Builders of small automatic machines need a drive for single axes that must stay put when the power fails: lifts, feeders and tilting tables. They want an AC servo motor with a holding brake and an absolute encoder. It bolts to the common 80 mm servo face and runs from the 220 V drives they already use. It works in dusty halls with some splashing, at up to 40 °C, on a metal plate that carries heat away. Belts and couplings load its shaft from the side and along it. Its short leads plug into the machine's wiring inside a duct.

The maker builds small electric motors, 10,000 of this type a year. Its press delivers one finished piece a stroke, and assembly is at benches with simple fixtures.

| Item | Target or limit |
|---|---|
| Output | 750 W at 3,000 rpm; 2.39 N m continuous, 7.16 N m peak |
| Mounting face | 80 mm square; spigot 70 h7 × 3; four 6.6 mm holes on a 90 mm circle, for M6 |
| Shaft | 19 h6, 35 mm from the face; keyway 6 × 3.5 × 25, open at the tip; M6 thread in the end |
| Length behind the face | at most 150 mm |
| Reach from the axis on the lead side, without leads | at most 70 mm |
| Mass | at most 3.2 kg |
| Shaft load | 392 N radial at mid-length, 147 N axial either way |
| Bearing life at that load and 3,000 rpm | at least 10,000 h |
| Brake | holds 2.5 N m without power; opens at 24 V ±10 %; at most 15 W cold at 24 V |
| Angle | absolute in one turn, 17 bit |
| Protection | IP54, plugs excepted |
| Plugs, 4.14 mm pitch | four-way power, two-way brake, nine-way encoder |
| Works cost | at most €95 |

# The design

**What the brief loads**

1. **Load cases.** 2.39 N m × 314 rad/s gives the 750 W. The peak is three times that torque. The side load of 392 N acts 17.5 mm outside the mounting face. The brake has to close through loss of power, so its closing force can't be electrical.

**Fitting motor, brake and encoder into 150 mm**

2. **Neodymium magnets, no gearing.** The rotor sits on the output shaft. With a 44 mm stator bore and a 42 mm stack, rated torque needs a gap shear of 2.39 / (π/2 × 0.044² × 0.042) = 19 kPa, moderate for a closed motor without a fan. Ferrite has about a third of the remanence and would need about three times the stack, 84 mm more. The body is 132 mm long, so only 18 mm is spare.

3. **Motor in front, brake behind it, encoder last.** The brake could sit outside the rear bearing. Then the encoder's magnet would ride on a long overhang, and lining dust would fall on its side. With the brake between the bearings, the shaft ends 1 mm behind the rear bearing, and the magnet runs true there.

4. **Two aluminium housings.** The front one holds flange, stator and front bearing; the rear one holds brake and rear bearing. A tube with separate end plates adds a joint to machine and seal. Iron loses on mass: the castings weigh an estimated 0.6 kg in aluminium and 1.6 kg in iron, which would take the motor to about 3.7 kg. Cost rules out milling from solid: an 80 × 80 × 76 mm block weighs 1.3 kg, and most of it would be swarf. So both are die-cast in A380 and turned only at seats and joints. The sides lean 0.5° for the die. The stator's and front bearing's seats are cut from the same end, since together they set the air gap.

**Getting copper into twelve slots**

5. **Teeth wound singly.** A needle winding a closed ring must keep a lane free in every slot. Instead, each sheet is sheared into twelve T segments, held by a tie of about 0.4 mm at the rim. The welded stack is broken apart, wound and closed again. Each coil has 36 turns of 0.8 mm wire, so a slot holds 72 × 0.50 = 36 mm² of copper in about 78 mm². At 4.9 A the copper loses 3 × 4.9² × 0.59 Ω = 42 W cold, about 60 W hot.

6. **Grip when hot.** The stack is 72.09 mm in a 72 mm seat. Aluminium outgrows steel by about 0.055 mm at the housing's estimated 98 °C, which leaves over a third of the interference.

7. **Rotor in two rows.** Twelve teeth and ten poles cog every 360/60 = 6°. Two rows of magnets set 3° apart oppose each other. A glass band closes the rotor at 43 mm, leaving 0.5 mm of air. The press can't blank the rotor sheet from the stator's slug in the same stroke, so it gets its own strip. That allows 0.5 mm M400-50A: 84 sheets instead of 120.

**Bearings under a belt**

8. **6004 in front, 6002 behind.** Their centres are 102 mm apart, so the front one carries 392 × 130/102 = 500 N and the rear one 108 N. Outward thrust plus the 50 N preload makes 197 N axial. The equivalent load is 0.56 × 500 + 1.9 × 197 = 654 N, and life is (9,400/654)³ × 10⁶ / 180,000 = 16,500 h. A thin 61904, rated about 6.4 kN, reaches only some 5,200 h. Shoulders and circlips hold the 6004 both ways. Its outer ring is bonded, because aluminium would grow off a press fit. The 6002 floats, with an O-ring against creep.

9. **Shaft.** It is C45, turned and ground. Bending at the front bearing is 392 N × 28 mm = 11 N m, or 14 MPa on 20 mm. The seal's track is to be induction-hardened, which isn't in the model yet.

**Holding with no power**

10. **Springs close, a coil opens.** Six springs of 0.85 mm wire, compressed 4.0 mm at 10.63 N/mm, give 255 N. The friction disc rubs on two faces at a mean radius of 24.4 mm: 2 × 255 × 0.3 × 0.0244 = 3.7 N m at the lining's least rated friction. One face would give 1.9 N m and fail. If friction falls to 0.24, the brake still holds 2 × 255 × 0.24 × 0.0244 = 3.0 N m. Springs of 208 N would then hold only 2.4 N m, and a loaded lift could sink. The disc is 53.3 mm across, 0.35 mm inside the spacers that carry the fixed plate.

11. **Coil.** 1,080 turns of 0.265 mm wire have 44.5 Ω: 24²/44.5 = 12.9 W. At 105 °C and 21.6 V, 393 ampere-turns remain. The estimated pull across the 0.2 mm gap is 450 N, against 268 N of springs when open. By the same estimate the coil opens the brake across up to 0.32 mm, so the lining may wear by 0.12 mm; that has to be tested hot.

**Reading the angle beside a brake**

12. **Magnetic encoder.** An optical disc needs a clean chamber and careful centring, which the cost aim doesn't allow. A 6 mm magnet turns 1 mm from a 21-bit chip, leaving room for 17 bits. A drawn steel cup stands between chip and brake.

**Leads that can be changed**

13. **Two plug-in leads.** Finished leads plug in under a side cover and through the cap. A crimped stop on each sheath takes a pull before the cores do. The earth core has its own screw in the main housing. Rubber packing seals both outlets, a gasket the cap, sealant the housings' joint and an FKM lip seal the shaft.

**Keeping hands off the hot housing**

14. **Guard and labels.** At an estimated 98 °C the housing burns a hand that touches it. The fitting instructions must call for a vented guard on the machine, to which the buyer has yet to agree, and the heat run is to be done with it. For whoever takes the guard off, the main housing has a yellow hot-surface label on each of the two sides next to the leads. The labels are polyester, rated 150 °C.

**How the pieces are made**

- Housings: die-cast, turned, drilled and tapped.
- Stator and rotor sheets, armature, brake plate: stamped; the brake faces are ground and phosphated.
- Encoder cup: drawn and zinc-plated.
- Shaft, brake body, balance rings, spacers, magnet holder: turned.
- Brake hub: sintered. Friction disc: hot-pressed, faced and broached. Springs: coiled.
- Cap, outlet covers, tooth insulators, carrier, plug shells: injection-moulded, with draft.
- Grommets: moulded rubber. Cap gasket: die-cut. Slot liners: cut and creased film.
- Connection ring and encoder board: FR4 circuit boards.
- Bought: bearings, seal, circlips, magnets, wire, plugs, chip, labels and screws.

**Order of assembly**

1. Weld the stator stack, break it into teeth, insulate, wind, close, solder on the connection ring and varnish.
2. Press balance rings and cores on the shaft; bond and band the magnets; fit key and hub; balance.
3. Build the brake and screw it into the rear housing.
4. Stand the rotor on its tip. With the brake energised, lower the rear housing over the hub and press on the rear bearing. The anvil under the tip keeps that force out of any balls.
5. Shrink the hot main housing over the stator; bond in the front bearing; fit its circlip.
6. Join the two groups with sealant, backing the front bearing's inner ring, and fit four M3 × 45 tie screws, then shaft circlip and seal.
7. Fit wave washer, cup, magnet, carrier and board; set the zero; plug in the leads; close the covers; stick on the hot-surface labels; test.

Leads and encoder come off from outside. The brake doesn't: its 19 mm bore won't pass the rear bearing, so the motor must be opened and the bearing be pulled.

**Verdicts**

| Target | Verdict |
|---|---|
| Output, continuous and peak | to be tested at 40 °C on the metal plate; winding estimated at 130 °C, class F allows 155 °C |
| Face and shaft | met as drawn: 80 mm square, spigot 69.98 × 3, four 6.6 mm holes on 90 mm; shaft 18.995 × 35, keyway 6 × 3.5 × 25, M6 |
| Length | met, 132 mm |
| Lead-side reach | met, about 60 mm |
| Mass | estimated 2.7 kg; to be weighed |
| Shaft loads | met: 14 MPa in bending and 5 MPa in torsion at peak, tripled for the circlip's groove, make about 50 MPa; C45 bears some 250 MPa in fatigue |
| Bearing life | met by calculation, 16,500 h; grease life to be tested |
| Brake hold | 3.7 N m calculated, 3.0 N m at a friction of 0.24; to be tested |
| Brake opening at 21.6 V | to be tested hot and with a worn lining |
| Brake power | met, 12.9 W |
| 17-bit angle | to be tested beside the live brake |
| IP54 | to be tested |
| Plugs | met: four-, two- and nine-way, 4.14 mm pitch |
| 220 V drives in use | open: the buyer must name them, so that encoder protocol and winding can be checked against them |
| Cost | not costed; parts and bench time must be added up before release; die-cast housings, thicker rotor sheet and magnetic encoder serve it |

**Trade-offs I accept, and one open point**
- The closed brake has up to 0.12/13.5 + 0.2/29.5 rad = 0.9° of play.
- The corner grooves take an 11 mm washer under the M6 bolts, not a 12 mm one.
- Not accepted but open: the plugs inside the motor are rated 105 °C, and the housing may reach an estimated 98 °C, or more under the guard. Their own current warms them further, so plugs of a higher rating must be found; the heat run must show that they stay below their rating.
- The outer plugs are unsealed and need the duct.

design.py (build123d, millimetres) builds the pieces and their assembly, and ends with product, the parts list, where each made piece names the folder of its shop programs. Its other words: bodies: what moves as one, the first standing still; joins: how the copies of a body hold; joints: a tree, each at 0 in the pose drawn; after: joints that move first; flexible: thin and springy; stops: copies that meet at the end of a range; springs: their two ends; cables: drawn only; order: each copy with the way it comes from, and how far; show: about six seconds of the product at work; slack: loose by nature, but captive; part_of: the larger machine; in_place: wound, tied or threaded where it sits; yearly: how many are made in a year; spec: the ratings, loads, sizes and flows of such a product; drives: what moves each axis; tools: tool points with their payload. Part 1 of 2:

FILE: design.py
"""AC servo motor with holding brake: 80 mm frame, 750 W, 3000 rpm, 17-bit absolute encoder."""

import math
from functools import cache

from build123d import *


RATED_TORQUE, PEAK_TORQUE, RPM = 2.39, 7.16, 3000

# Heights above the floor, on which the cap stands
FACE = 132  # mounting face
SEAM = 59  # main housing on rear housing
REAR = 20  # rear housing on cap

# Mounting face: the standard 80 mm servo flange
FRAME, FLANGE, FLANGE_CORNER = 80, 7.5, 6
BOLT_CIRCLE, BOLT_HOLE, BOLT_SINK = 90, 6.6, 7.2
SPIGOT_D, SPIGOT_TOP = 70, FACE + 3
CENTRE_FACE_D, CENTRE_FACE = 58.5, SPIGOT_TOP - 0.3
POCKET_OUT, POCKET_IN, POCKET_FLOOR, POCKET_RIB = 62, 41, FACE + 0.3, 10.5

# Outline of housings and cap
DRAFT = 0.5
RELIEF, RELIEF_R, LOBE_R = 26, 6, 3  # the corner grooves clear the M6 bolts and their 11 mm washers
TIE_AT = (34.3, 20.9)  # a tie screw in its lobe; the cap's screws take the other lobes
NOTCH_R, NOTCH_TOP = 4.3, REAR + 3.5
STOCK = 0.4  # on the castings' machined faces
HOT_LABEL = (15, 2, 0.2)  # a triangle: its corners' distance from the middle, their radius, and its thickness

# Stator: 12 teeth
STATOR_D, STATOR_BORE, SHEET, SHEETS = 72, 44, 0.35, 120
STACK = SHEET * SHEETS
STACK_TOP = 104.5
STACK_END = STACK_TOP - STACK
TEETH, TOOTH_W, TIP_BACK, YOKE, SLOT_MOUTH, SLOT_R = 12, 5.8, 23, 31.8, 2, 0.5
TOOTH_HALF = 180 / TEETH
PEGS, PEG_L, PEG_PRESS, WELD_R = [(33.5, 1.5), (23.1, 1.2)], 2, 0.06, 0.7  # two pegs hold an insulator on its tooth: radius and hole
CUT_TIE, CUT_HOLE, CUT_KEY = 0.4, 0.6, 0.5  # between two segments: the tie at the rim, the hole in which their cut ends, and the V in that cut
SHRINK = 0.09  # the stack is this much larger than its seat; half of that is left at 90 C
TURNS, WIRE, COIL_GAP = 36, 0.8, 1  # in layers of 9, 9, 9, 6 and 3; 0.59 ohm a phase; with the magnets at 100 C, 2.4 N m at 4.9 A and 7.3 at 16 A
LINER, LINER_LAP, LINER_OVER = 0.2, 3, 2.5  # lap and overhang give 2.5 mm of creepage to the core
SADDLE, WALL_IN, WALL_OUT, WALL_WIDTHS = 2.6, 5.8, 8.5, (11.4, 15)  # heights on the tooth insulator, and the widths of its two walls
PIN_AT, PIN_D, PIN_HOLE, PIN_IN, PIN_L, PIN_NECK = 32.9, 1.1, 1.2, 4.3, 6.5, 1.6
BOARD = 1.6
RING_OUT, RING_IN, RING_TOP, RING_PIN_HOLE = 68.8, 46, STACK_END - WALL_OUT, 1.4
TONGUE_W, TONGUE_END, HEADER_Y = 14, 43.5, 35  # the ring carries its socket out through the rear housing's window

# Rotor: 10 poles in two rows
POLES, CORE_D, CORE_BORE, SKEW = 10, 36.6, 22, 3
CORE_SHEET, CORE_SHEETS = 0.5, 42  # in each of the two cores
MAGNET_MID, MAGNET_EDGE, MAGNET_ARC, BAND = 3, 2.2, 33, 0.2
POLE_RIB, CORE_HOLE, CORE_HOLE_AT, CORE_HOLE_ANGLE = (0.8, 0.6), 2.5, 14.5, 18
INTERLOCK_D, INTERLOCK_H, INTERLOCK_PRESS = 2, 0.25, 0.02
TAB_W, TAB_H, TAB_PLAY = 3, 1.2, 0.06
BALANCE_D, BALANCE_BORE, BALANCE_H, BALANCE_CHAMFER = 41, CORE_BORE - 0.01, 3, 0.4  # reamed under size, since brass grows more than the shaft
CORE_PRESS, HUB_PRESS = 0.04, 0.02  # the shaft is this much larger than the cores, and than the brittle sintered hub

# Bearings and seal: bore, outside, width
FRONT_BEARING, REAR_BEARING, SEAL = (20, 42, 12), (15, 32, 9), (20, 30, 5)
FRONT_BORE = FRONT_BEARING[1] + 0.024  # H7, for retaining compound: aluminium would grow off a press fit
FRONT_TOP = FACE - 4.5
FRONT_END = FRONT_TOP - FRONT_BEARING[2]
BACK_TOP = 24
BACK_END = BACK_TOP - REAR_BEARING[2]
SEAL_TOP = CENTRE_FACE - 0.5
BORE_CLIP = (44.5, 1.85, 1.75)  # DIN 472 42: groove, its width, ring
SHAFT_CLIP = (19, 1.3, 1.2)  # DIN 471 20
WAVE_H = 1.6
CREEP_RING, CREEP_GROOVE, CREEP_Z = (31.5, 1.5), (34.4, 2), (BACK_TOP + BACK_END) / 2  # an O-ring keeps the floating rear bearing from turning in its seat

# Inside the housings
CEILING, FRONT_BOSS_D, FRONT_BOSS_END, RIBS = FACE - 3.5, 49, FRONT_END - 3.5, 8
PILOT_D, PILOT_H = 74, 2.5
FLUTE_R, FRONT_FLUTES, REAR_FLUTES = 6, 37.4, 36.1
RING_ROOM_D, RING_ROOM_END = 72, 49.5
REAR_WALL, BACK_BOSS_D = 3, 40
BACK_BOSS_END = BACK_END - WAVE_H
WINDOW_W, WINDOW_END = 19, 33
CAP_PILOT_D, CAP_PILOT_END, RECESS_D = 70, REAR - 2.4, 64

# Brake
BRAKE_D, BRAKE_PLAY, BRAKE_BORE, BRAKE_H, BRAKE_Z = 66, 0.02, 19, 15, BACK_TOP + 0.5
GROOVE_IN, GROOVE_OUT, GROOVE_DEPTH = 32, 52, 11
BRAKE_CIRCLE, SPACER_ANGLE, BRAKE_CHAMFER, LEAD_SLOT = 29.5, 30, 0.5, (7, 4.7)
BRAKE_SCREW_AT, BRAKE_SCREW_ANGLE = 28.5, 90
DOWEL_D, DOWEL_L, DOWEL_IN, DOWEL_ANGLE, DOWEL_SEAT, DOWEL_HOLE = 3, 6, 4, 15, 2.99, 3.1
SPRINGS, SPRING_D, SPRING_WIRE, SPRING_FREE, SPRING_COILS = 6, 5, 0.85, 14.2, 7  # 10.63 N/mm each
SPRING_POCKET = (5.3, 10)
BRAKE_TURNS, BRAKE_WIRE, POTTING = 1080, 0.265, 0.5  # 44.5 ohm: 393 ampere-turns are left at 105 C and 21.6 V, which should open it up to a gap of about 0.32
GAP, ARMATURE_T, DISC_T, PLATE_T = 0.2, 3.8, 3.2, 2.4
SPRING_L = SPRING_POCKET[1] + GAP
SPACER_D, SPACER_BORE, SPACER_L = 5, 3.1, GAP + ARMATURE_T + DISC_T  # spacers are sorted by length, and picked to give the gap within 0.02
ARMATURE_BORE, ARMATURE_SLOT, ARMATURE_CORNER, PLATE_BORE, PLATE_HOLE = BRAKE_BORE, 5.2, 2, 38, 3.4
DISC_D, LINING_IN, DISC_RELIEF = 53.3, 44, 0.5  # 255 N of springs on two faces hold 3.7 N m at the lining's least rated friction of 0.3, and 3 N m at 0.24
DISC_BOSS_D, DISC_BOSS_H = 35, 8.5
BRAKE_TOP = BRAKE_Z + BRAKE_H
DISC_Z = BRAKE_TOP + GAP + ARMATURE_T
PLATE_Z = BRAKE_TOP + SPACER_L
SPLINE_MODULE, SPLINE_TEETH, SPLINE_ANGLE, SPLINE_PLAY = 1.5, 18, 30, 0.12  # ISO 4156, flat root
HUB_SPLINE, DISC_SPLINE = (24.75, 28.5), (25.7, 29.25)  # minor and major diameter
HUB_BORE, HUB_H, HUB_Z, HUB_CHAMFER = 17, 11, DISC_Z + 1.2, 0.5
HUB_KEY = (4, 10, 2.5)  # DIN 6885 A 4 x 4: width, length, depth in the shaft

# Shaft: 19 h6 with a DIN 6885 keyway and an M6 end
SHAFT_D, SHAFT_TIP, SHAFT_END = 19, FACE + 35, BACK_END - 1
KEYWAY_W, KEYWAY_DEPTH, KEYWAY_L, KEYWAY_ANGLE = 6, 3.5, 25, -28
TIP_CHAMFER, BLEND_R, BLEND_END = 0.6, 2, CENTRE_FACE - 0.3
COLLAR_D = 24
TIP_THREAD, END_THREAD = (6, 20), (5, 9)  # size and depth

# Encoder
HOLDER_AF, HOLDER_H, HOLDER_STUD, HOLDER_RELIEF = 10, 4, 7, (3.8, 1.5)
SENSE_MAGNET, SENSE_POCKET, SENSE_GAP, CHIP = (6, 2.5), 6.05, 1, (4.4, 5, 1.1)
ENCODER_D, ENCODER_TOP = 50, SHAFT_END - HOLDER_H - SENSE_GAP - CHIP[2]
POST_AT, POST_D, POST_PILOT = 22, 7, (4, 1.2)
SHIELD_T, SHIELD_D, SHIELD_H, SHIELD_R, SHIELD_HOLE = 0.8, 54, 6, 2, 16
SHIELD_POST_HOLE = POST_PILOT[0] + 0.4
CARRIER_H, CARRIER_POST_R, CARRIER_PILOT_H = BACK_BOSS_END - SHIELD_T - ENCODER_TOP, 2.9, SHIELD_T + POST_PILOT[1] - 0.3
CARRIER_RING = (2.2, 2)  # width, and a height that clears the shield's screws
CARRIER_PEGS = [(POST_AT * math.cos(a), POST_AT * math.sin(a)) for a in map(math.radians, (60, 200))]
SOCKET, SOCKET_Y, CARRIER_PEG_HOLE = (7, 5.35, 3.1), 11.5, 1.5

# Cap
CAP_BASE, CROWN_D, CAP_WALL = REAR - 6, 67, 2.2
CAP_GASKET, CAP_GASKET_T, CAP_STEP = (CAP_PILOT_D - 0.3, RECESS_D + 0.5), 2, CAP_PILOT_END - 1.6
CAP_SCREW_SEAT = CAP_BASE + 3

# Leads and their outlets on the far side
POWER_LEAD, ENCODER_LEAD, POWER_CORE, BRAKE_CORE = 6.5, 6, 1.8, 1.2
OUTLET_Z, OUTLET_SCREWS, LEAD_AXIS = 55, [(16.5, -20), (19.5, 20)], 6.2  # two of the cover's screws in each housing
COVER, COVER_FLANGE, HOOD_ROOM, HOOD_R, HOOD_WALL = (46, 57), 3.5, (23, 48, 19), 4, 1.7
GASKET_T, GASKET_ROOM, GASKET_W, BUSH_W = 2, 1.6, 2.2, 10
COLLAR_Y, COLLAR_T = HOOD_ROOM[1] / 2 - 0.3, 1.5  # of the bush
ANCHOR_AF, ANCHOR_L = 10, 5  # the sleeve that is crimped on the sheath behind that collar
EARTH_AT, LUG_T, LUG_L, LOCK_WASHER = (8.2, 11), 0.8, 11, (6.2, 1.3, 0.8)  # on the outlet's face, above the seam
GLAND_Y, GLAND_Z, GLAND_SCREWS, GLAND_POCKET, GLAND_PLATE, GLAND_SQUEEZE = 38.8, 7.6, 17, (9, 6), 3.5, 0.6
GLAND_HOLE, STOP_RING = 7.8, (8.8, 2.5)  # the board's plug passes the hole, the ring on the sheath does not

# Plugs inside the power cover: Molex Micro-Fit 3.0 in one row
MICRO_PITCH, MICRO_RIM, MICRO_H, MICRO_NOSE, MICRO_BODY, MICRO_CATCH = 3, 0.85, 4.4, 6.3, 7.7, (3.2, 0.7)
HEADER_W, HEADER_BACK, HEADER_MOUTH, HEADER_PEG, HEADER_HOLES = 12.65, 0.98, 8.92, 4.32, (1.02, 3)
COIL_SOCKET_Y, COIL_SOCKET_L = 28, 16.9
PHASES = {"V": MICRO_PITCH, "W": 0, "U": -MICRO_PITCH}  # the header's pins along x

# Plugs: 4.14 mm pitch, Mini-Universal Mate-N-Lok pattern
PLUG_PITCH, PLUG_RIM, PLUG_BODY, PLUG_NOSE = 4.14, 1.2, 13.5, 9.6
SHELL, SHELL_SCREWS, SHELL_SCREW_Y, SHELL_GRIP = (19, 22, 8), 12, 3.6, 3
SHELL_NECK, SHELL_RAMP = 6, (7, 13)  # a half is thinner where it clamps the lead, and rises between these lengths
SHELL_SEAT = 4  # of screw head and nut
SLEEVE_D, SLEEVE_L, SLEEVE_OUT = 7.4, 11, 3.5

# Screws: tap drills and clearance holes
TAP_DRILL = {2: 1.6, 3: 2.5, 5: 4.2, 6: 5}
CLEAR = {2: 2.2, 3: 3.4}
RUN_OUT = {2: 1.2, 3: 1.5, 5: 3, 6: 3}  # how far the drill goes past a blind thread
SIDE_RUN_OUT = 0.8  # in the housings' thin walls
TIE_DEPTH, CAP_SCREW_DEPTH, POST_DEPTH, COVER_SCREW_DEPTH, PLATE_SCREW_DEPTH, BRAKE_SCREW_DEPTH = 10.5, 8, 6, 5.3, 7.5, 6  # of the threads

UP = (Align.CENTER, Align.CENTER, Align.MIN)
DOWN = (Align.CENTER, Align.CENTER, Align.MAX)


def tan(degrees):
    return math.tan(math.radians(degrees))


def polar(r, degrees):
    return r * math.cos(math.radians(degrees)), r * math.sin(math.radians(degrees))


def quarters(x, y):
    return [(x, y), (-y, x), (-x, -y), (y, -x)]


def lean(z):
    """How far the sides have drawn in at height z."""
    return (FACE - z) * tan(DRAFT)


BOLTS = [polar(BOLT_CIRCLE / 2, 45 + 90 * k) for k in range(4)]
TIES = quarters(*TIE_AT)
CAP_SCREWS = quarters(*TIE_AT[::-1])
SPACERS = [polar(BRAKE_CIRCLE, SPACER_ANGLE + 120 * k) for k in range(3)]
BRAKE_SCREWS = [polar(BRAKE_SCREW_AT, BRAKE_SCREW_ANGLE + 120 * k) for k in range(3)]
DOWEL = polar(BRAKE_CIRCLE, DOWEL_ANGLE)
SPRING_SPOTS = [polar(BRAKE_CIRCLE, 360 / SPRINGS * k) for k in range(SPRINGS)]
POSTS, SHIELD_POSTS = ([polar(POST_AT, first + 120 * k) for k in range(3)] for first in (0, 60))
CUT_HOLE_AT = STATOR_D / 2 - CUT_TIE - CUT_HOLE / 2
TOOTH_ANGLES = [90 + TOOTH_HALF + 360 / TEETH * k for k in range(TEETH)]
CORE_HOLES, INTERLOCKS = ([polar(CORE_HOLE_AT, side * CORE_HOLE_ANGLE + 720 / POLES * k) for k in range(POLES // 2)] for side in (1, -1))
COVER_SCREWS = [(side * x, y) for x, y in OUTLET_SCREWS for side in (-1, 1)]  # on the outlet's face
OUTLET = Plane((0, FRAME / 2 - lean(OUTLET_Z), OUTLET_Z), (-1, 0, 0), (0, 1, -tan(DRAFT)))  # the far side's face
GLAND = Plane((0, GLAND_Y, GLAND_Z), (-1, 0, 0), (0, 1, 0))


# ---------------------------------------------------------------- sketches that pieces share


def half_section(*points):
    """A profile of (radius, height) points, to revolve about z."""
    with BuildSketch(Plane.XZ) as section:
        with BuildLine():
            Polyline(*points, close=True)
        make_face()
    return section.sketch


def outline(z, inset=0):
    """The body's cross-section: a square whose corners are grooved between two lobes."""
    half, groove = FRAME / 2 - lean(z) - inset, RELIEF - lean(z) - inset
    with BuildSketch(Plane.XY.offset(z)) as section:
        Rectangle(2 * half, 2 * half)
        with GridLocations(2 * groove + 30, 2 * groove + 30, 2, 2):
            RectangleRounded(30, 30, RELIEF_R, mode=Mode.SUBTRACT)
        fillet([v for v in section.vertices() if max(abs(v.X), abs(v.Y)) > half - 0.01], LOBE_R)
    return section.sketch


def rounded(width, length, radius, plane):
    with BuildSketch(plane) as section:
        RectangleRounded(width, length, radius)
    return section.sketch


def notches(z, radius):
    """The four corners that are cut away round the tie screws' heads."""
    with BuildSketch(Plane.XY.offset(z)) as section:
        with PolarLocations(0, 4):
            with Locations((TIE_AT[0] - radius + 10, TIE_AT[1] - radius + 10)):
                RectangleRounded(20, 20, radius)
    return section.sketch


def flutes(radius, mouth, end):
    """Grooves inside a housing that core its lobes out."""
    with BuildPart() as cores:
        for x, y in (*TIES, *CAP_SCREWS):
            with Locations(Pos(*polar(radius - FLUTE_R, math.degrees(math.atan2(y, x))), mouth) * Rot(0 if end > mouth else 180, 0, 0)):
                Cone(FLUTE_R, FLUTE_R - abs(end - mouth) * tan(0.6), abs(end - mouth), align=UP)
    return cores.part


def drilled(d, depth):
    """A drilled hole that runs down from the origin, with its 118 degree point."""
    with BuildPart() as hole:
        revolve(half_section((0, 0), (d / 2, 0), (d / 2, -depth), (0, -depth - d / 2 / tan(59))), Axis.Z)
    return hole.part


def tapped(size, depth, run_out=None):
    """A blind thread that runs down from the origin."""
    with BuildPart() as hole:
        add(drilled(TAP_DRILL[size], depth + (run_out or RUN_OUT[size])))
        Cylinder(size / 2, depth, align=DOWN)
    return hole.part


def from_below(spots, z):
    return [Location((x, y, z), (180, 0, 0)) for x, y in spots]


# ---------------------------------------------------------------- housings and cap

# What the lathe cuts in the main housing, as (radius, height), from each mouth inward
STATOR_SEAT = [(PILOT_D / 2 + 0.3, SEAM), (PILOT_D / 2, SEAM + 0.3), (PILOT_D / 2, SEAM + PILOT_H + 0.3), (STATOR_D / 2 + 0.3, SEAM + PILOT_H + 0.3),
               (STATOR_D / 2, SEAM + PILOT_H + 0.9), (STATOR_D / 2, STACK_TOP), (STATOR_D / 2 - 2, STACK_TOP)]
FRONT_SEAT = [(FRONT_BORE / 2 + 0.3, FRONT_BOSS_END), (FRONT_BORE / 2, FRONT_BOSS_END + 0.5), (FRONT_BORE / 2, FRONT_TOP),
              (18, FRONT_TOP), (18, FRONT_TOP + 0.8), (14.3, FRONT_TOP + 0.8), (14.3, SEAL_TOP - SEAL[2])]
SEAL_SEAT = [(CENTRE_FACE_D / 2, SPIGOT_TOP), (CENTRE_FACE_D / 2, CENTRE_FACE), (SEAL[1] / 2 + 0.3, CENTRE_FACE), (SEAL[1] / 2, CENTRE_FACE - 0.5),
             (SEAL[1] / 2, SEAL_TOP - SEAL[2]), (13.5, SEAL_TOP - SEAL[2])]
SPIGOT = [(SPIGOT_D / 2 - 0.8, SPIGOT_TOP), (SPIGOT_D / 2 - 0.01, SPIGOT_TOP - 0.8), (SPIGOT_D / 2 - 0.01, FACE), (FRAME * 0.7, FACE)]
# Holes in the housings' far side: place on the outlet's face, and depth of thread; the earth screw's goes through the wall
REAR_SIDE_HOLES = [(spot, COVER_SCREW_DEPTH) for spot in COVER_SCREWS[:2]]
MAIN_SIDE_HOLES = [*((spot, COVER_SCREW_DEPTH) for spot in COVER_SCREWS[2:]), (EARTH_AT, 6)]


def spigot_pockets(z, inset):
    with BuildSketch(Plane.XY.offset(z)) as section:
        Circle(POCKET_OUT / 2 - inset)
        Circle(POCKET_IN / 2 + inset, mode=Mode.SUBTRACT)
        for angle in (45, -45):
            Rectangle(FRAME, POCKET_RIB + 2 * inset, angle, mode=Mode.SUBTRACT)
        fillet(section.vertices(), 0.8)
    return section.sketch.faces().sort_by(lambda f: math.atan2(f.center().Y + 1, f.center().X))


@cache
def main_casting():
    """The main housing as it leaves the die."""
    mouth, top, nose = SEAM - STOCK, FACE + STOCK, SPIGOT_TOP + STOCK
    boss, seat = FRONT_BOSS_D / 2, FRONT_BEARING[1] / 2
    with BuildPart() as casting:
        loft([outline(mouth), outline(FACE - FLANGE)], ruled=True)
        loft([rounded(FRAME - 2 * lean(z), FRAME - 2 * lean(z), FLANGE_CORNER - lean(z), Plane.XY.offset(z)) for z in (FACE - FLANGE, top)], ruled=True)
        revolve(half_section((0, top), (SPIGOT_D / 2 + 0.6, top), (SPIGOT_D / 2 + 0.3, nose), (0, nose)), Axis.Z)
        # the room for the stator, round the bearing's boss
        with BuildSketch(Plane.XZ) as room:
            with BuildLine():
                Polyline((0, mouth), (STATOR_D / 2 - 0.25, mouth), (STATOR_D / 2 - 1.65, CEILING), (boss + 0.8, CEILING), (boss, FRONT_BOSS_END - STOCK),
                         (seat - 0.25, FRONT_BOSS_END - STOCK), (seat - 0.9, FRONT_TOP - STOCK), (13.9, FRONT_TOP - STOCK), (13.4, nose), (0, nose), close=True)
            make_face()
            fillet(room.vertices().filter_by(lambda v: abs(v.Y - CEILING) < 0.01), 1.5)
        revolve(axis=Axis.Z, mode=Mode.SUBTRACT)
        add(flutes(FRONT_FLUTES, mouth, CEILING), mode=Mode.SUBTRACT)
        # ribs from the boss to the wall
        with BuildPart(mode=Mode.PRIVATE) as rib:
            with BuildSketch(Plane.YZ.offset(boss - 1)):
                with Locations((0, CEILING + 1)):
                    Trapezoid(3, 12, 87, rotation=180, align=(Align.CENTER, Align.MIN))
            extrude(amount=STATOR_D / 2 - boss + 1)
        with PolarLocations(0, RIBS):
            add(rib.part)
        for floor, rim in zip(spigot_pockets(POCKET_FLOOR, 0.3), spigot_pockets(nose, 0)):
            loft([floor, rim], ruled=True, mode=Mode.SUBTRACT)
        with Locations(*[(x, y, FACE - FLANGE) for x, y in BOLTS]):
            Cone(BOLT_HOLE / 2 - 0.8, BOLT_HOLE / 2 - 0.3, FLANGE + STOCK, align=UP, mode=Mode.SUBTRACT)
    return casting.part


def make_main_housing():
    groove_d, groove_w, _ = BORE_CLIP
    with BuildPart() as housing:
        add(main_casting())
        split(bisect_by=Plane.XY.offset(SEAM))
        revolve(half_section((0, SEAM), *STATOR_SEAT, (STATOR_D / 2 - 2, FRONT_BOSS_END), *FRONT_SEAT, (0, FRONT_SEAT[-1][1])), Axis.Z, mode=Mode.SUBTRACT)
        with Locations((0, 0, FRONT_END)):
            Cylinder(groove_d / 2, groove_w, align=DOWN, mode=Mode.SUBTRACT)
        revolve(half_section((0, SPIGOT_TOP + 1), (FRAME * 0.7, SPIGOT_TOP + 1), *SPIGOT[::-1], *SEAL_SEAT, (0, SEAL_SEAT[-1][1])), Axis.Z, mode=Mode.SUBTRACT)
        with Locations(*[(x, y, FACE) for x, y in BOLTS]):
            CounterSinkHole(BOLT_HOLE / 2, BOLT_SINK / 2, FLANGE, 90)
        with Locations(*from_below(TIES, SEAM)):
            add(tapped(3, TIE_DEPTH), mode=Mode.SUBTRACT)
        for spot, depth in MAIN_SIDE_HOLES:
            with Locations(OUTLET.location * Pos(spot)):
                add(tapped(3, depth, SIDE_RUN_OUT), mode=Mode.SUBTRACT)
    return housing.part


# What the lathe cuts in the rear housing
PILOT = [(PILOT_D / 2 - 0.4, SEAM + PILOT_H), (PILOT_D / 2 - 0.015, SEAM + PILOT_H - 0.5), (PILOT_D / 2 - 0.015, SEAM), (FRAME * 0.6, SEAM)]
RING_ROOM = [(RING_ROOM_D / 2, SEAM + PILOT_H), (RING_ROOM_D / 2, RING_ROOM_END), (RING_ROOM_D / 2 - 2, RING_ROOM_END - 1)]
BACK_BORE = REAR_BEARING[1] + 0.01
BACK_SEAT = [(BRAKE_D / 2 + 0.4, BRAKE_Z + 2), (BRAKE_D / 2, BRAKE_Z + 1.5), (BRAKE_D / 2, BRAKE_Z), (BACK_BORE / 2 + 0.3, BRAKE_Z), (BACK_BORE / 2, BRAKE_Z - 0.3), (BACK_BORE / 2, BACK_BOSS_END - 1)]
BACK_LEAD_IN = [(BACK_BORE / 2 + 0.3, BACK_BOSS_END), (BACK_BORE / 2, BACK_BOSS_END + 0.5)]
CAP_PILOT = [(CAP_PILOT_D / 2 - 0.5, CAP_PILOT_END), (CAP_PILOT_D / 2 - 0.1, CAP_PILOT_END + 0.4), (CAP_PILOT_D / 2 - 0.1, REAR), (FRAME * 0.6, REAR)]


def lead_window():
    """The notch in the rear housing's wall, in which the sockets of ring and brake lie."""
    with BuildPart() as window:
        with BuildSketch(Plane.XZ.offset(2 - BRAKE_D / 2)) as section:
            with Locations((0, WINDOW_END)):
                Trapezoid(WINDOW_W, 35, 92, align=(Align.CENTER, Align.MIN))
            fillet(section.vertices().group_by(Axis.Y)[0], 1.5)
        extrude(amount=-12)
    return window.part


@cache
def rear_casting():
    """The rear housing as it leaves the die."""
    top, end, floor = SEAM + STOCK, REAR - STOCK, BRAKE_Z - REAR_WALL
    lip, foot, boss_end = SEAM + PILOT_H + STOCK, CAP_PILOT_END - STOCK, BACK_BOSS_END - STOCK
    boss, seat = BACK_BOSS_D / 2, REAR_BEARING[1] / 2
    with BuildPart() as casting:
        loft([outline(end), outline(top)], ruled=True)
        revolve(half_section((0, lip), (PILOT_D / 2 + 0.3, lip), (PILOT_D / 2 + 0.6, top), (0, top)), Axis.Z)
        revolve(half_section((0, end), (CAP_PILOT_D / 2 + 0.5, end), (CAP_PILOT_D / 2 + 0.2, foot), (0, foot)), Axis.Z)
        # the recess under the cap, with the bearing's boss and the encoder's posts
        with BuildSketch(Plane.XZ) as recess:
            with BuildLine():
                Polyline((0, foot), (RECESS_D / 2 + 0.2, foot), (RECESS_D / 2 - 0.2, floor), (0, floor), close=True)
            make_face()
            fillet(recess.vertices().group_by(Axis.Y)[-1].sort_by(Axis.X)[-1], 0.5)
        revolve(axis=Axis.Z, mode=Mode.SUBTRACT)
        with BuildSketch(Plane.XY.offset(boss_end)) as bosses:
            Circle(boss)
            with PolarLocations(POST_AT - 1.5, len(POSTS + SHIELD_POSTS)):
                SlotOverall(POST_D + 3, POST_D)
        extrude(amount=floor - boss_end, taper=-2)
        # the room for the brake
        revolve(half_section((0, lip), (RING_ROOM_D / 2 - 0.2, lip), (RING_ROOM_D / 2 - 0.7, RING_ROOM_END), (BRAKE_D / 2 + 1.7, RING_ROOM_END - 1), (BRAKE_D / 2 + 0.9, BRAKE_Z + 2),
                             (BRAKE_D / 2 - 0.3, BRAKE_Z + 2), (BRAKE_D / 2 - 0.5, BRAKE_Z + STOCK), (seat - 0.25, BRAKE_Z + STOCK), (seat - 0.85, boss_end), (0, boss_end)),
                Axis.Z, mode=Mode.SUBTRACT)
        add(flutes(REAR_FLUTES, lip, BRAKE_Z + 2), mode=Mode.SUBTRACT)
        add(lead_window(), mode=Mode.SUBTRACT)
        extrude(notches(NOTCH_TOP, NOTCH_R), amount=end - NOTCH_TOP, taper=-3, mode=Mode.SUBTRACT)
    return casting.part


def make_rear_housing():
    with BuildPart() as housing:
        add(rear_casting())
        revolve(half_section((0, SEAM + 5), (FRAME * 0.6, SEAM + 5), *PILOT[::-1], *RING_ROOM, (BRAKE_D / 2 + 0.4, RING_ROOM[-1][1]), *BACK_SEAT, (0, BACK_SEAT[-1][1])),
                Axis.Z, mode=Mode.SUBTRACT)
        revolve(half_section((0, 0), (FRAME * 0.6, 0), *CAP_PILOT[::-1], (RECESS_D / 2 - 2, CAP_PILOT_END), (RECESS_D / 2 - 2, BACK_BOSS_END), *BACK_LEAD_IN, (0, BACK_LEAD_IN[-1][1])),
                Axis.Z, mode=Mode.SUBTRACT)
        with Locations((0, 0, CREEP_Z)):
            Cylinder(CREEP_GROOVE[0] / 2, CREEP_GROOVE[1], mode=Mode.SUBTRACT)
        with Locations(*[(x, y, SEAM) for x, y in TIES], *[(x, y, BRAKE_Z) for x, y in BRAKE_SCREWS]):
            Cylinder(CLEAR[3] / 2, SEAM - REAR, align=DOWN, mode=Mode.SUBTRACT)
        with Locations((*DOWEL, BRAKE_Z)):
            Cylinder(DOWEL_HOLE / 2, REAR_WALL, align=DOWN, mode=Mode.SUBTRACT)
        with Locations(*from_below(SHIELD_POSTS, BACK_BOSS_END)):
            add(tapped(3, POST_DEPTH), mode=Mode.SUBTRACT)
        with Locations(*from_below(CAP_SCREWS, REAR)):
            add(tapped(3, CAP_SCREW_DEPTH), mode=Mode.SUBTRACT)
        with Locations(*from_below(POSTS, BACK_BOSS_END)):
            add(tapped(2, POST_DEPTH), mode=Mode.SUBTRACT)
            Cylinder(POST_PILOT[0] / 2, POST_PILOT[1], align=DOWN, mode=Mode.SUBTRACT)
        for spot, depth in REAR_SIDE_HOLES:
            with Locations(OUTLET.location * Pos(spot)):
                add(tapped(3, depth, SIDE_RUN_OUT), mode=Mode.SUBTRACT)
    return housing.part


def gland_face(plane, grow=0):
    """The outline of the encoder lead's outlet: a collar between two screws."""
    with BuildSketch(plane) as section:
        Circle(6.3 + grow)
        SlotCenterToCenter(GLAND_SCREWS, 5.4 + 2 * grow)
    return section.sketch


def cap_room():
    """What the core leaves free in the cap."""
    inner = CROWN_D / 2 - CAP_WALL
    with BuildPart() as room:
        with BuildSketch(Plane.XZ) as section:
            with BuildLine():
                Polyline((0, CAP_WALL), (inner, CAP_WALL), (inner + 0.25, CAP_STEP), (CAP_PILOT_D / 2, CAP_STEP), (CAP_PILOT_D / 2 + 0.05, REAR - 0.5), (CAP_PILOT_D / 2 + 0.5, REAR),
                         (0, REAR), close=True)
            make_face()
            fillet(section.vertices().group_by(Axis.Y)[0].sort_by(Axis.X)[-1], 1)
        revolve(axis=Axis.Z)
        with Locations(*[(x, y, CAP_STEP) for x, y in TIES]):
            Cone(2.9, 3.05, NOTCH_TOP - CAP_STEP, align=UP)  # for the tie screws' heads
        with Locations(*[(x, y, CAP_STEP) for side in (-1, 1) for x, y in quarters(35.7, 14.3 * side)]):
            Cone(1.3, 1.4, REAR - CAP_STEP, align=UP)  # cores out the rim
    return room.part


def gland_holes():
    """What the side core leaves free in the cap, in the outlet's own coordinates."""
    pocket, depth = GLAND_POCKET
    with BuildPart() as holes:
        Cone(pocket / 2, pocket / 2 + 0.1, depth, align=DOWN)
        Cone(GLAND_HOLE / 2, GLAND_HOLE / 2 + 0.15, 9, align=DOWN)
        with GridLocations(GLAND_SCREWS, 0, 2, 1):
            Cone(0.84, 0.92, 6.6, align=DOWN)
    return holes.part


def make_cap():
    with BuildPart() as cap:
        Cone(CROWN_D / 2, CROWN_D / 2 + 0.25, CAP_BASE, align=UP)
        fillet(cap.edges().sort_by(Axis.Z)[0], 1.5)
        loft([outline(CAP_BASE), outline(REAR)], ruled=True)
        # lugs that close the notches over the tie screws
        with BuildPart():
            loft([outline(REAR), outline(NOTCH_TOP - 0.15, 0.1)], ruled=True)
            extrude(notches(REAR, NOTCH_R - 0.1), amount=NOTCH_TOP - REAR, taper=1, mode=Mode.INTERSECT)
        # the encoder lead's outlet
        extrude(gland_face(GLAND), amount=-8, taper=-1)
        with BuildSketch(GLAND):
            Rectangle(8, CAP_BASE - GLAND_Z + 0.5, align=(Align.CENTER, Align.MIN))
        extrude(amount=-8, taper=-1)
        add(cap_room(), mode=Mode.SUBTRACT)
        add(GLAND.location * gland_holes(), mode=Mode.SUBTRACT)
        with Locations(*[(x, y, CAP_BASE) for x, y in CAP_SCREWS]):
            Cone(3.05, 2.95, CAP_SCREW_SEAT - CAP_BASE, align=UP, mode=Mode.SUBTRACT)
            Cone(CLEAR[3] / 2 + 0.1, CLEAR[3] / 2, REAR - CAP_BASE, align=UP, mode=Mode.SUBTRACT)
    return cap.part


def make_cap_gasket():
    with BuildPart() as gasket:
        Cylinder(CAP_GASKET[0] / 2, CAP_GASKET_T, align=UP)
        Hole(CAP_GASKET[1] / 2)
    return gasket.part


def make_hot_label():
    """The hot-surface sign, with one corner up."""
    corner, radius, thick = HOT_LABEL
    with BuildPart() as label:
        with BuildSketch() as sign:
            with BuildLine():
                Polyline(*[polar(corner, a) for a in (90, 210, 330)], close=True)
            make_face()
            fillet(sign.vertices(), radius)
        extrude(amount=thick)
    return label.part


# ---------------------------------------------------------------- stator


def slot_side(t_tip):
    """Corners of a slot, which lies along +x: behind a tooth's tip, up its flank, across the yoke, and back along the next tooth."""
    on_tooth = [Vector(TIP_BACK, t_tip), Vector(TIP_BACK, TOOTH_W / 2), Vector(YOKE, TOOTH_W / 2), Vector(YOKE, YOKE * tan(TOOTH_HALF))]
    side = [p.rotate(Axis.Z, -TOOTH_HALF) for p in on_tooth]
    return [(p.X, p.Y) for p in side] + [(p.X, -p.Y) for p in side[-2::-1]]


def beside_slot(x, clear):
    """The point at x on a tooth that lies along +x, which is clear short of the slot's middle."""
    return x, x * tan(TOOTH_HALF) - clear / math.cos(math.radians(TOOTH_HALF))


def stator_slot():
    with BuildSketch() as slot:
        with BuildLine():
            FilletPolyline(*slot_side(TIP_BACK * tan(TOOTH_HALF)), radius=SLOT_R)
        make_face()
        with Locations((TIP_BACK, 0)):
            Rectangle(4, SLOT_MOUTH)
    return slot.sketch


def make_stator_lamination():
    """Twelve T segments, which the die shears apart but for a tie at the rim. The welded stack is broken into its teeth,
    these are wound singly, and the housing closes them again. The sheared cuts have no width."""
    with BuildPart() as sheet:
        with BuildSketch():
            Circle((STATOR_D + SHRINK) / 2)
            Circle(STATOR_BORE / 2, mode=Mode.SUBTRACT)
            with PolarLocations(0, TEETH):
                add(stator_slot(), mode=Mode.SUBTRACT)
            for radius, hole in PEGS:
                with PolarLocations(radius, TEETH, TOOTH_HALF):
                    Circle(hole / 2, mode=Mode.SUBTRACT)
            with PolarLocations(CUT_HOLE_AT, TEETH):
                Circle(CUT_HOLE / 2, mode=Mode.SUBTRACT)
            with PolarLocations(STATOR_D / 2, TEETH, TOOTH_HALF):
                Circle(WELD_R, mode=Mode.SUBTRACT)  # a groove for each segment's weld
        extrude(amount=SHEET)
    return sheet.part


def liner_path():
    """The liner's middle line round one side of a coil: inner flap, tooth's tip, flank, yoke and outer flap."""
    tip, yoke, flank, middle = TIP_BACK + LINER / 2, YOKE - LINER / 2, (TOOTH_W + LINER) / 2, (TIP_BACK + YOKE) / 2
    inner, outer = 1.7 * LINER, 0.6 * LINER
    return [beside_slot(middle + LINER_LAP / 2, inner), beside_slot(tip, inner), (tip, flank), (yoke, flank), beside_slot(yoke, outer), beside_slot(middle - LINER_LAP / 2, outer)]


def make_slot_liner():
    """Its flaps are folded over the wound coil, so that they close the slot's mouth and part the phases."""
    with BuildPart() as liner:
        with BuildSketch():
            with BuildLine():
                FilletPolyline(*liner_path(), radius=SLOT_R - LINER / 2)
            trace(line_width=LINER)
        extrude(amount=STACK / 2 + LINER_OVER, both=True)
    return liner.part


def make_tooth_insulator():
    """A saddle between two walls; the tooth lies along +x."""
    with BuildPart() as insulator:
        with BuildSketch(Plane.YZ.offset(TIP_BACK - 0.5)) as saddle:
            Trapezoid(TOOTH_W, SADDLE, 88, align=(Align.CENTER, Align.MIN))
            fillet(saddle.vertices().group_by(Axis.Y)[-1], 0.8)
        extrude(amount=YOKE - TIP_BACK + 1)
        with BuildSketch():
            with Locations((TIP_BACK, 0)):
                Rectangle(0.95, WALL_WIDTHS[0], align=(Align.MAX, Align.CENTER))
        extrude(amount=WALL_IN, taper=0.6)
        with BuildSketch():
            with Locations((YOKE, 0)):
                Rectangle(4, WALL_WIDTHS[1], align=(Align.MIN, Align.CENTER))
            Circle(RING_OUT / 2, mode=Mode.INTERSECT)
        extrude(amount=WALL_OUT, taper=0.6)
        for radius, hole in PEGS:
            with Locations((radius, 0, 0)):
                Cone((hole - PEG_PRESS) / 2, (hole + PEG_PRESS) / 2, PEG_L, align=DOWN)
        with Locations((PIN_AT, 0, WALL_OUT)):
            Box(5, 4, PIN_NECK, align=DOWN, mode=Mode.SUBTRACT)  # where the wire is wrapped on the pin
            Cylinder(PIN_HOLE / 2, PIN_IN, align=DOWN, mode=Mode.SUBTRACT)
    return insulator.part


def make_coil():
    wide, long = TOOTH_W + 2 * LINER, STACK + 2 * SADDLE
    with BuildPart() as coil:
        for x in (TIP_BACK + LINER + 0.1, YOKE - LINER - 0.1):
            build = beside_slot(x, COIL_GAP / 2)[1] - wide / 2
            with BuildSketch(Plane.YZ.offset(x)):
                RectangleRounded(wide + 2 * build, long + 2 * build, build + 0.5)
        loft(ruled=True)
        Box(STATOR_D, wide, long, mode=Mode.SUBTRACT)
    return coil.part


def make_coil_pin():
    with BuildPart() as pin:
        Cylinder(PIN_D / 2, PIN_L, align=DOWN)
        chamfer(pin.edges().filter_by(GeomType.CIRCLE), 0.15)
    return pin.part


def ring_outline():
    with BuildSketch() as blank:
        Circle(RING_OUT / 2)
        Rectangle(TONGUE_W, TONGUE_END, align=(Align.CENTER, Align.MIN))
        fillet(blank.vertices().filter_by(lambda v: v.Y > 1), 1)
        Circle(RING_IN / 2, mode=Mode.SUBTRACT)
    return blank.sketch


def make_connection_ring():
    with BuildPart() as ring:
        with BuildSketch():
            add(ring_outline())
            with PolarLocations(PIN_AT, TEETH, TOOTH_HALF):
                Circle(RING_PIN_HOLE / 2, mode=Mode.SUBTRACT)
            with Locations(*[(x, HEADER_Y) for x in PHASES.values()]):
                Circle(HEADER_HOLES[0] / 2, mode=Mode.SUBTRACT)
            with Locations((0, HEADER_Y + HEADER_PEG)):
                Circle(HEADER_HOLES[1] / 2, mode=Mode.SUBTRACT)
        extrude(amount=BOARD)
    return ring.part


# ---------------------------------------------------------------- shaft and rotor

# Ground seats from the tip down: diameter, top, bottom
CORE_TOP, CORE_END, HUB_TOP = STACK_TOP + BALANCE_H, STACK_END - BALANCE_H - 1, HUB_Z + HUB_H
BLEND_TOP = BLEND_END + math.sqrt(BLEND_R ** 2 - (BLEND_R - (FRONT_BEARING[0] - SHAFT_D) / 2) ** 2)
SEATS = {"output": (SHAFT_D - 0.005, SHAFT_TIP, BLEND_TOP), "front": (FRONT_BEARING[0] + 0.008, BLEND_END, FRONT_END), "core": (CORE_BORE + CORE_PRESS, CORE_TOP, CORE_END),
         "hub": (HUB_BORE + HUB_PRESS, HUB_TOP, HUB_Z), "rear": (REAR_BEARING[0] + 0.006, BACK_TOP, SHAFT_END)}
# Keyways along +x: width, height of the floor over the axis, centres of the two ends
KEYWAYS = [(KEYWAY_W, SHAFT_D / 2 - KEYWAY_DEPTH, SHAFT_TIP + KEYWAY_W, SHAFT_TIP - KEYWAY_L + KEYWAY_W / 2),
           (TAB_W, CORE_BORE / 2 - TAB_H - 0.3, STACK_TOP, CORE_END - TAB_W),
           (HUB_KEY[0], HUB_BORE / 2 - HUB_KEY[2], HUB_TOP - 0.5 - HUB_KEY[0] / 2, HUB_TOP - 0.5 - HUB_KEY[1] + HUB_KEY[0] / 2)]


def shaft_profile(stock=0):
    """The shaft's outline from the tip to the collar, and from the rear end to the collar, with stock on the ground seats."""
    out, front, core, hub, rear = (d / 2 + stock for d, _, _ in SEATS.values())
    collar, neck, waist = COLLAR_D / 2, CORE_BORE / 2 - 1.6, HUB_BORE / 2 - 0.05
    ahead = [(out - TIP_CHAMFER, SHAFT_TIP), (out, SHAFT_TIP - TIP_CHAMFER), (out, BLEND_TOP), (front, BLEND_END), (front, FRONT_END), (collar, FRONT_END)]
    behind = [(rear - 0.5, SHAFT_END), (rear, SHAFT_END + 0.8), (rear, BACK_TOP), (waist, BACK_TOP), (waist, HUB_Z - 1), (hub, HUB_Z), (hub, HUB_TOP), (neck, HUB_TOP),
              (neck, CORE_END), (core - 0.4, CORE_END), (core, CORE_END + 0.8), (core, CORE_TOP), (collar, CORE_TOP)]
    return ahead, behind


def make_shaft():
    ahead, behind = shaft_profile()
    groove_d, groove_w, _ = SHAFT_CLIP
    with BuildPart() as shaft:
        with BuildSketch(Plane.XZ):
            with BuildLine():
                Polyline(*ahead[3:], *behind[::-1], (0, SHAFT_END), (0, SHAFT_TIP), *ahead[:3])
                RadiusArc(*ahead[2:4], -BLEND_R)
            make_face()
        revolve(axis=Axis.Z)
        revolve(half_section((groove_d / 2, FRONT_TOP), (COLLAR_D, FRONT_TOP), (COLLAR_D, FRONT_TOP + groove_w), (groove_d / 2, FRONT_TOP + groove_w)), Axis.Z, mode=Mode.SUBTRACT)
        for width, floor, top, bottom in KEYWAYS:
            with BuildSketch(Plane.YZ.offset(floor)):
                with Locations((0, (top + bottom) / 2)):
                    SlotCenterToCenter(top - bottom, width, 90)
            extrude(amount=COLLAR_D, mode=Mode.SUBTRACT)
        for end, (size, depth) in ((Pos(0, 0, SHAFT_TIP), TIP_THREAD), (Pos(0, 0, SHAFT_END) * Rot(180, 0, 0), END_THREAD)):
            with Locations(end):
                add(tapped(size, depth), mode=Mode.SUBTRACT)
                Cone(0, size / 2 + 0.4, (size / 2 + 0.4) / tan(30), align=DOWN, mode=Mode.SUBTRACT)  # centre
    return shaft.part


def make_rotor_lamination():
    """The tab stands half the skew off a pole, so a core that is turned over is skewed against the other.
    Five half-sheared pegs lock each sheet in the next; those of a core's last sheet lie in the other core's holes."""
    with BuildPart() as sheet:
        with BuildSketch():
            Circle(CORE_D / 2)
            with PolarLocations(CORE_D / 2, POLES, SKEW / 2 + 180 / POLES):
                Rectangle(2 * POLE_RIB[1], POLE_RIB[0])
            Circle(CORE_BORE / 2, mode=Mode.SUBTRACT)
            with Locations((CORE_BORE / 2, 0)):
                Rectangle(2 * TAB_H, TAB_W - TAB_PLAY)
            with Locations(*CORE_HOLES):
                Circle(CORE_HOLE / 2, mode=Mode.SUBTRACT)
        extrude(amount=CORE_SHEET)
        with Locations(*INTERLOCKS):
            Cylinder((INTERLOCK_D + INTERLOCK_PRESS) / 2, INTERLOCK_H, align=DOWN)
            with Locations((0, 0, CORE_SHEET)):
                Cylinder(INTERLOCK_D / 2, INTERLOCK_H, align=DOWN, mode=Mode.SUBTRACT)
    return sheet.part


def make_rotor_magnet():
    back, half = CORE_D / 2 + 0.03, MAGNET_ARC / 2
    with BuildPart() as magnet:
        with BuildSketch():
            with BuildLine():
                inner = ThreePointArc(polar(back, -half), (back, 0), polar(back, half))
                outer = ThreePointArc(polar(CORE_D / 2 + MAGNET_EDGE, -half), (CORE_D / 2 + MAGNET_MID, 0), polar(CORE_D / 2 + MAGNET_EDGE, half))
                Line(inner @ 0, outer @ 0)
                Line(inner @ 1, outer @ 1)
            make_face()
        extrude(amount=STACK / 2)
    return magnet.part


def make_retaining_band():
    with BuildPart() as band:
        Cylinder(CORE_D / 2 + MAGNET_MID + BAND, STACK, align=UP)
        Hole(CORE_D / 2 + MAGNET_MID)
    return band.part


def make_balance_ring():
    with BuildPart() as ring:
        Cylinder(BALANCE_D / 2, BALANCE_H, align=UP)
        Hole(BALANCE_BORE / 2)
        chamfer(ring.edges().filter_by(GeomType.CIRCLE).group_by(Axis.Z)[-1], BALANCE_CHAMFER)
    return ring.part


# ---------------------------------------------------------------- brake


def make_brake_body():
    with BuildPart() as body:
        Cylinder(BRAKE_D / 2 - BRAKE_PLAY, BRAKE_H, align=UP)
        chamfer(body.edges().filter_by(GeomType.CIRCLE), BRAKE_CHAMFER)
        Hole(BRAKE_BORE / 2)
        with BuildSketch(Plane.XY.offset(BRAKE_H)):
            Circle(GROOVE_OUT / 2)
            Circle(GROOVE_IN / 2, mode=Mode.SUBTRACT)
        extrude(amount=-GROOVE_DEPTH, mode=Mode.SUBTRACT)
        with Locations((0, (GROOVE_IN + GROOVE_OUT) / 4, BRAKE_H)):
            Box(LEAD_SLOT[0], BRAKE_D / 2, LEAD_SLOT[1], align=(Align.CENTER, Align.MIN, Align.MAX), mode=Mode.SUBTRACT)
        with Locations(*[(x, y, BRAKE_H) for x, y in SPRING_SPOTS]):
            Cylinder(SPRING_POCKET[0] / 2, SPRING_POCKET[1], align=DOWN, mode=Mode.SUBTRACT)
        with Locations(*[(x, y, BRAKE_H) for x, y in SPACERS]):
            add(tapped(3, PLATE_SCREW_DEPTH), mode=Mode.SUBTRACT)
        with Locations(*from_below(BRAKE_SCREWS, 0)):
            add(tapped(3, BRAKE_SCREW_DEPTH), mode=Mode.SUBTRACT)
        with Locations(*from_below([DOWEL], 0)):
            add(drilled(DOWEL_SEAT, DOWEL_IN + 1), mode=Mode.SUBTRACT)
    return body.part


def make_brake_coil():
    with BuildPart() as coil:
        Cylinder(GROOVE_OUT / 2 - POTTING, GROOVE_DEPTH - 0.7, align=UP)
        Hole(GROOVE_IN / 2 + POTTING)
    return coil.part


def make_brake_potting():
    """It also fills the slot up to the socket, round the coil's two leads."""
    with BuildPart() as potting:
        Cylinder(GROOVE_OUT / 2 - 0.02, GROOVE_DEPTH - 0.3, align=UP)
        with Locations((0, 0, GROOVE_DEPTH - LEAD_SLOT[1])):
            Box(LEAD_SLOT[0] - 0.04, COIL_SOCKET_Y, MICRO_H, align=(Align.CENTER, Align.MIN, Align.MIN))
        Hole(GROOVE_IN / 2 + 0.02)
        add(make_brake_coil(), mode=Mode.SUBTRACT)
    return potting.part


def make_brake_spring():
    with BuildPart() as spring:
        Cylinder(SPRING_D / 2, SPRING_L, align=UP)
        Hole(SPRING_D / 2 - SPRING_WIRE)
    return spring.part


def make_brake_spacer():
    with BuildPart() as spacer:
        Cylinder(SPACER_D / 2, SPACER_L, align=UP)
        chamfer(spacer.edges().sort_by(Axis.Z)[-1], 0.2)
        Hole(SPACER_BORE / 2)
    return spacer.part


def make_armature():
    with BuildPart() as armature:
        with BuildSketch() as blank:
            Circle(BRAKE_D / 2)
            with PolarLocations(BRAKE_CIRCLE + 4, len(SPACERS), SPACER_ANGLE):
                SlotCenterToCenter(8, ARMATURE_SLOT, mode=Mode.SUBTRACT)
            fillet([v for v in blank.vertices() if math.hypot(v.X, v.Y) > BRAKE_D / 2 - 0.01 and abs(v.Y) > 0.01], ARMATURE_CORNER)
            Circle(ARMATURE_BORE / 2, mode=Mode.SUBTRACT)
        extrude(amount=ARMATURE_T)
    return armature.part


def spline(minor, major, play=0):
    """The section of the hub's involute spline, or with play of the hole that takes it."""
    pitch = SPLINE_MODULE * SPLINE_TEETH / 2

    def flank(r, side):
        involute = [math.tan(a) - a for a in (math.acos(pitch * math.cos(math.radians(SPLINE_ANGLE)) / radius) for radius in (pitch, r))]
        return polar(r, side * math.degrees((math.pi * SPLINE_MODULE / 2 + play) / (2 * pitch) + involute[0] - involute[1]))

    with BuildSketch() as tooth:
        with BuildLine():
            left, right = (ThreePointArc(*[flank(r, side) for r in (minor / 2 - 0.2, pitch, major / 2)]) for side in (1, -1))
            Line(left @ 0, right @ 0)
            ThreePointArc(left @ 1, (major / 2, 0), right @ 1)
        make_face()
    with BuildSketch() as section:
        Circle(minor / 2)
        with PolarLocations(0, SPLINE_TEETH):
            add(tooth.sketch)
    return section.sketch

def make_friction_disc(stock=0):
    """Its thickness sets the brake's gap, so it is pressed with stock on both faces, and with a plain bore; its boss lengthens the spline."""
    minor, major = DISC_SPLINE
    with BuildPart() as disc:
        with Locations((0, 0, -stock)):
            Cylinder(DISC_D / 2, DISC_T + 2 * stock, align=UP)
        with Locations((0, 0, -stock), (0, 0, DISC_T + stock)):
            Cylinder(LINING_IN / 2, 2 * (DISC_RELIEF + stock), mode=Mode.SUBTRACT)  # only the rim rubs
        with Locations((0, 0, DISC_RELIEF)):
            Cone(DISC_BOSS_D / 2 + 0.2, DISC_BOSS_D / 2, DISC_BOSS_H - DISC_RELIEF, align=UP)
        if stock:
            Cone(minor / 2 - 0.4, minor / 2 - 0.2, DISC_BOSS_H, align=UP, mode=Mode.SUBTRACT)
        else:
            extrude(spline(minor, major, SPLINE_PLAY), amount=DISC_BOSS_H, mode=Mode.SUBTRACT)
        with Locations((0, 0, DISC_BOSS_H)):
            Cone(minor / 2 - 0.5, major / 2 + 0.2, 1.1, align=DOWN, mode=Mode.SUBTRACT)  # lead-in for the hub
    return disc.part


def make_fixed_plate():
    with BuildPart() as plate:
        Cylinder(BRAKE_D / 2, PLATE_T, align=UP)
        Hole(PLATE_BORE / 2)
        with Locations(*SPACERS):
            Hole(PLATE_HOLE / 2)
    return plate.part


def hub_bore(d):
    with BuildSketch() as bore:
        Circle(d / 2)
        Rectangle(HUB_BORE / 2 + 1.8, HUB_KEY[0] + 0.04, align=(Align.MIN, Align.CENTER))
    return bore.sketch


def make_brake_hub(bore=HUB_BORE):
    minor, major = HUB_SPLINE
    with BuildPart() as hub:
        extrude(spline(minor, major), amount=HUB_H)
        revolve(half_section((minor / 2 + 0.2, 0), (major / 2 + 0.1, 0), (major / 2 + 0.1, 0.8)), Axis.Z, mode=Mode.SUBTRACT)  # lead-in for the disc
        extrude(hub_bore(bore), amount=HUB_H, mode=Mode.SUBTRACT)
        with Locations((0, 0, HUB_H)):
            Cone(HUB_BORE / 2 + 0.1, HUB_BORE / 2 + HUB_CHAMFER, HUB_CHAMFER, align=DOWN, mode=Mode.SUBTRACT)  # clears the corner of the shaft's shoulder
    return hub.part


# ---------------------------------------------------------------- encoder


def make_magnet_holder():
    """From hexagon bar; the stud points up from the face that meets the shaft's end."""
    neck, relief = HOLDER_RELIEF
    stud = END_THREAD[0] / 2
    with BuildPart() as holder:
        with BuildSketch():
            RegularPolygon(HOLDER_AF / 2, 6, major_radius=False)
        extrude(amount=-HOLDER_H)
        revolve(half_section((0, HOLDER_STUD), (stud - 0.5, HOLDER_STUD), (stud, HOLDER_STUD - 0.5), (stud, relief), (neck / 2, relief), (neck / 2, 0), (0, 0)), Axis.Z)
        with Locations((0, 0, -HOLDER_H)):
            Cylinder(SENSE_POCKET / 2, SENSE_MAGNET[1], align=UP, mode=Mode.SUBTRACT)
    return holder.part


def make_sense_magnet():
    """Magnetised across its diameter."""
    with BuildPart() as magnet:
        Cylinder(SENSE_MAGNET[0] / 2, SENSE_MAGNET[1], align=UP)
        chamfer(magnet.edges().filter_by(GeomType.CIRCLE), 0.15)
    return magnet.part


def shield_form(grow, height):
    """The cup's inside, or with grow its outside; it opens toward +z."""
    with BuildPart() as form:
        with Locations((0, 0, SHIELD_T - grow)):
            Cylinder(SHIELD_D / 2 + grow, height - SHIELD_T + grow, align=UP)
        fillet(form.edges().sort_by(Axis.Z)[0], SHIELD_R + grow)
    return form.part


def make_shield():
    """It also closes the rear bearing's seat, and carries the wave washer."""
    with BuildPart() as shield:
        add(shield_form(SHIELD_T, SHIELD_H))
        add(shield_form(0, SHIELD_H), mode=Mode.SUBTRACT)
        Hole(SHIELD_HOLE / 2)
        with Locations(*POSTS):
            Hole(SHIELD_POST_HOLE / 2)
        with Locations(*SHIELD_POSTS):
            Hole(CLEAR[3] / 2)
    return shield.part


def make_board_carrier():
    with BuildPart() as carrier:
        with BuildSketch():
            Circle(POST_AT + CARRIER_RING[0] / 2)
            Circle(POST_AT - CARRIER_RING[0] / 2, mode=Mode.SUBTRACT)
        extrude(amount=CARRIER_RING[1], taper=1)
        with BuildSketch():
            with Locations(*POSTS):
                Circle(CARRIER_POST_R)
        extrude(amount=CARRIER_H, taper=1)
        with Locations(*[(x, y, CARRIER_H) for x, y in POSTS]):
            Cone(POST_PILOT[0] / 2 - 0.05, POST_PILOT[0] / 2 - 0.09, CARRIER_PILOT_H, align=UP)
        with Locations(*CARRIER_PEGS):
            Cone(0.62, 0.68, BOARD - 0.1, align=DOWN)
        with Locations(*POSTS):
            Cone(CLEAR[2] / 2 + 0.06, CLEAR[2] / 2, CARRIER_H + 2, align=UP, mode=Mode.SUBTRACT)
    return carrier.part


def make_encoder_board():
    with BuildPart() as board:
        Cylinder(ENCODER_D / 2, BOARD, align=UP)
        with Locations(*POSTS):
            Hole(CLEAR[2] / 2)
        with Locations(*CARRIER_PEGS):
            Hole(CARRIER_PEG_HOLE / 2)
    return board.part


def make_angle_chip():
    with BuildPart() as chip:
        Box(*CHIP, align=UP)
        with GridLocations(5.3, 0.65, 2, 8):
            Box(1.1, 0.25, 0.6, align=UP)
    return chip.part


def make_board_socket():
    """Molex Pico-Clasp, five ways; it hangs under the board, and its mouth looks along +y."""
    with BuildPart() as socket:
        Box(*SOCKET, align=DOWN)
        with Locations((0, 1, -SOCKET[2] / 2)):
            Box(SOCKET[0] - 1, SOCKET[1], 1.9, mode=Mode.SUBTRACT)
    return socket.part


def make_board_plug():
    with BuildPart() as plug:
        with Locations((0, SOCKET[1] / 2, -SOCKET[2] / 2)):
            Box(SOCKET[0] - 0.94, SOCKET[1] - 1, 1.9, align=(Align.CENTER, Align.MAX, Align.CENTER))
            Box(SOCKET[0], 1.8, 2.6, align=(Align.CENTER, Align.MIN, Align.CENTER))
    return plug.part


# ---------------------------------------------------------------- outlets and plugs


def arch(y, width, centre=LEAD_AXIS):
    """The section of the power lead's bush, across the lead at y."""
    with BuildSketch(Plane.XZ.offset(-y)) as section:
        with Locations((0, centre)):
            Circle(width / 2)
        Trapezoid(width + 0.3, centre, math.degrees(math.atan2(centre, 0.15)), align=(Align.CENTER, Align.MIN))
    return section.sketch


def cover_room():
    """What the core leaves free in the power cover; outside the gasket's rebate the flange lies on the housing."""
    with BuildPart() as room:
        extrude(rounded(*HOOD_ROOM[:2], HOOD_R, Plane.XY), amount=HOOD_ROOM[2], taper=1)
        fillet(room.faces().sort_by(Axis.Z)[-1].edges(), HOOD_R - 0.7)
        extrude(rounded(*(size + 2 * GASKET_W + 0.4 for size in HOOD_ROOM[:2]), HOOD_R + GASKET_W + 0.2, Plane.XY), amount=GASKET_ROOM, taper=1)
        extrude(arch(COVER[1] / 2 + 1, BUSH_W - 0.6, LEAD_AXIS - 0.4), amount=7)
    return room.part


def make_power_cover():
    with BuildPart() as cover:
        extrude(rounded(HOOD_ROOM[0] + 2 * HOOD_WALL, HOOD_ROOM[1] + 2 * HOOD_WALL, HOOD_R + HOOD_WALL, Plane.XY), amount=HOOD_ROOM[2] + HOOD_WALL, taper=1)
        fillet(cover.faces().sort_by(Axis.Z)[-1].edges(), HOOD_R - 0.7 + HOOD_WALL)
        extrude(rounded(*COVER, 3.2, Plane.XY), amount=COVER_FLANGE, taper=1)
        add(cover_room(), mode=Mode.SUBTRACT)
        with Locations(*COVER_SCREWS):
            Hole(CLEAR[3] / 2)
    return cover.part


def make_power_gasket():
    """A flat frame inside the cover's screws, with the bush that the cover squeezes on the lead."""
    tail = COVER[1] / 2 + 3
    with BuildPart() as gasket:
        with BuildSketch():
            RectangleRounded(*(size + 2 * GASKET_W for size in HOOD_ROOM[:2]), HOOD_R + GASKET_W)
            RectangleRounded(*HOOD_ROOM[:2], HOOD_R, mode=Mode.SUBTRACT)
        extrude(amount=GASKET_T)
        extrude(arch(tail, BUSH_W), amount=tail - COLLAR_Y)
        extrude(arch(COLLAR_Y, BUSH_W + 1.8), amount=COLLAR_T)  # the collar that keeps it in
        with BuildSketch(Plane.XZ):
            with Locations((0, LEAD_AXIS)):
                Circle(POWER_LEAD / 2)
        extrude(amount=-COVER[1], mode=Mode.SUBTRACT)
    return gasket.part


def make_gland_cover():
    with BuildPart() as cover:
        extrude(gland_face(Plane.XY), amount=GLAND_PLATE, taper=1)
        Cone(5.6, 5.2, GLAND_PLATE + 2, align=UP)
        Cone(3.85, 3.95, GLAND_PLATE + 2, align=UP, mode=Mode.SUBTRACT)
        with GridLocations(GLAND_SCREWS, 0, 2, 1):
            Hole(2.4 / 2)
    return cover.part
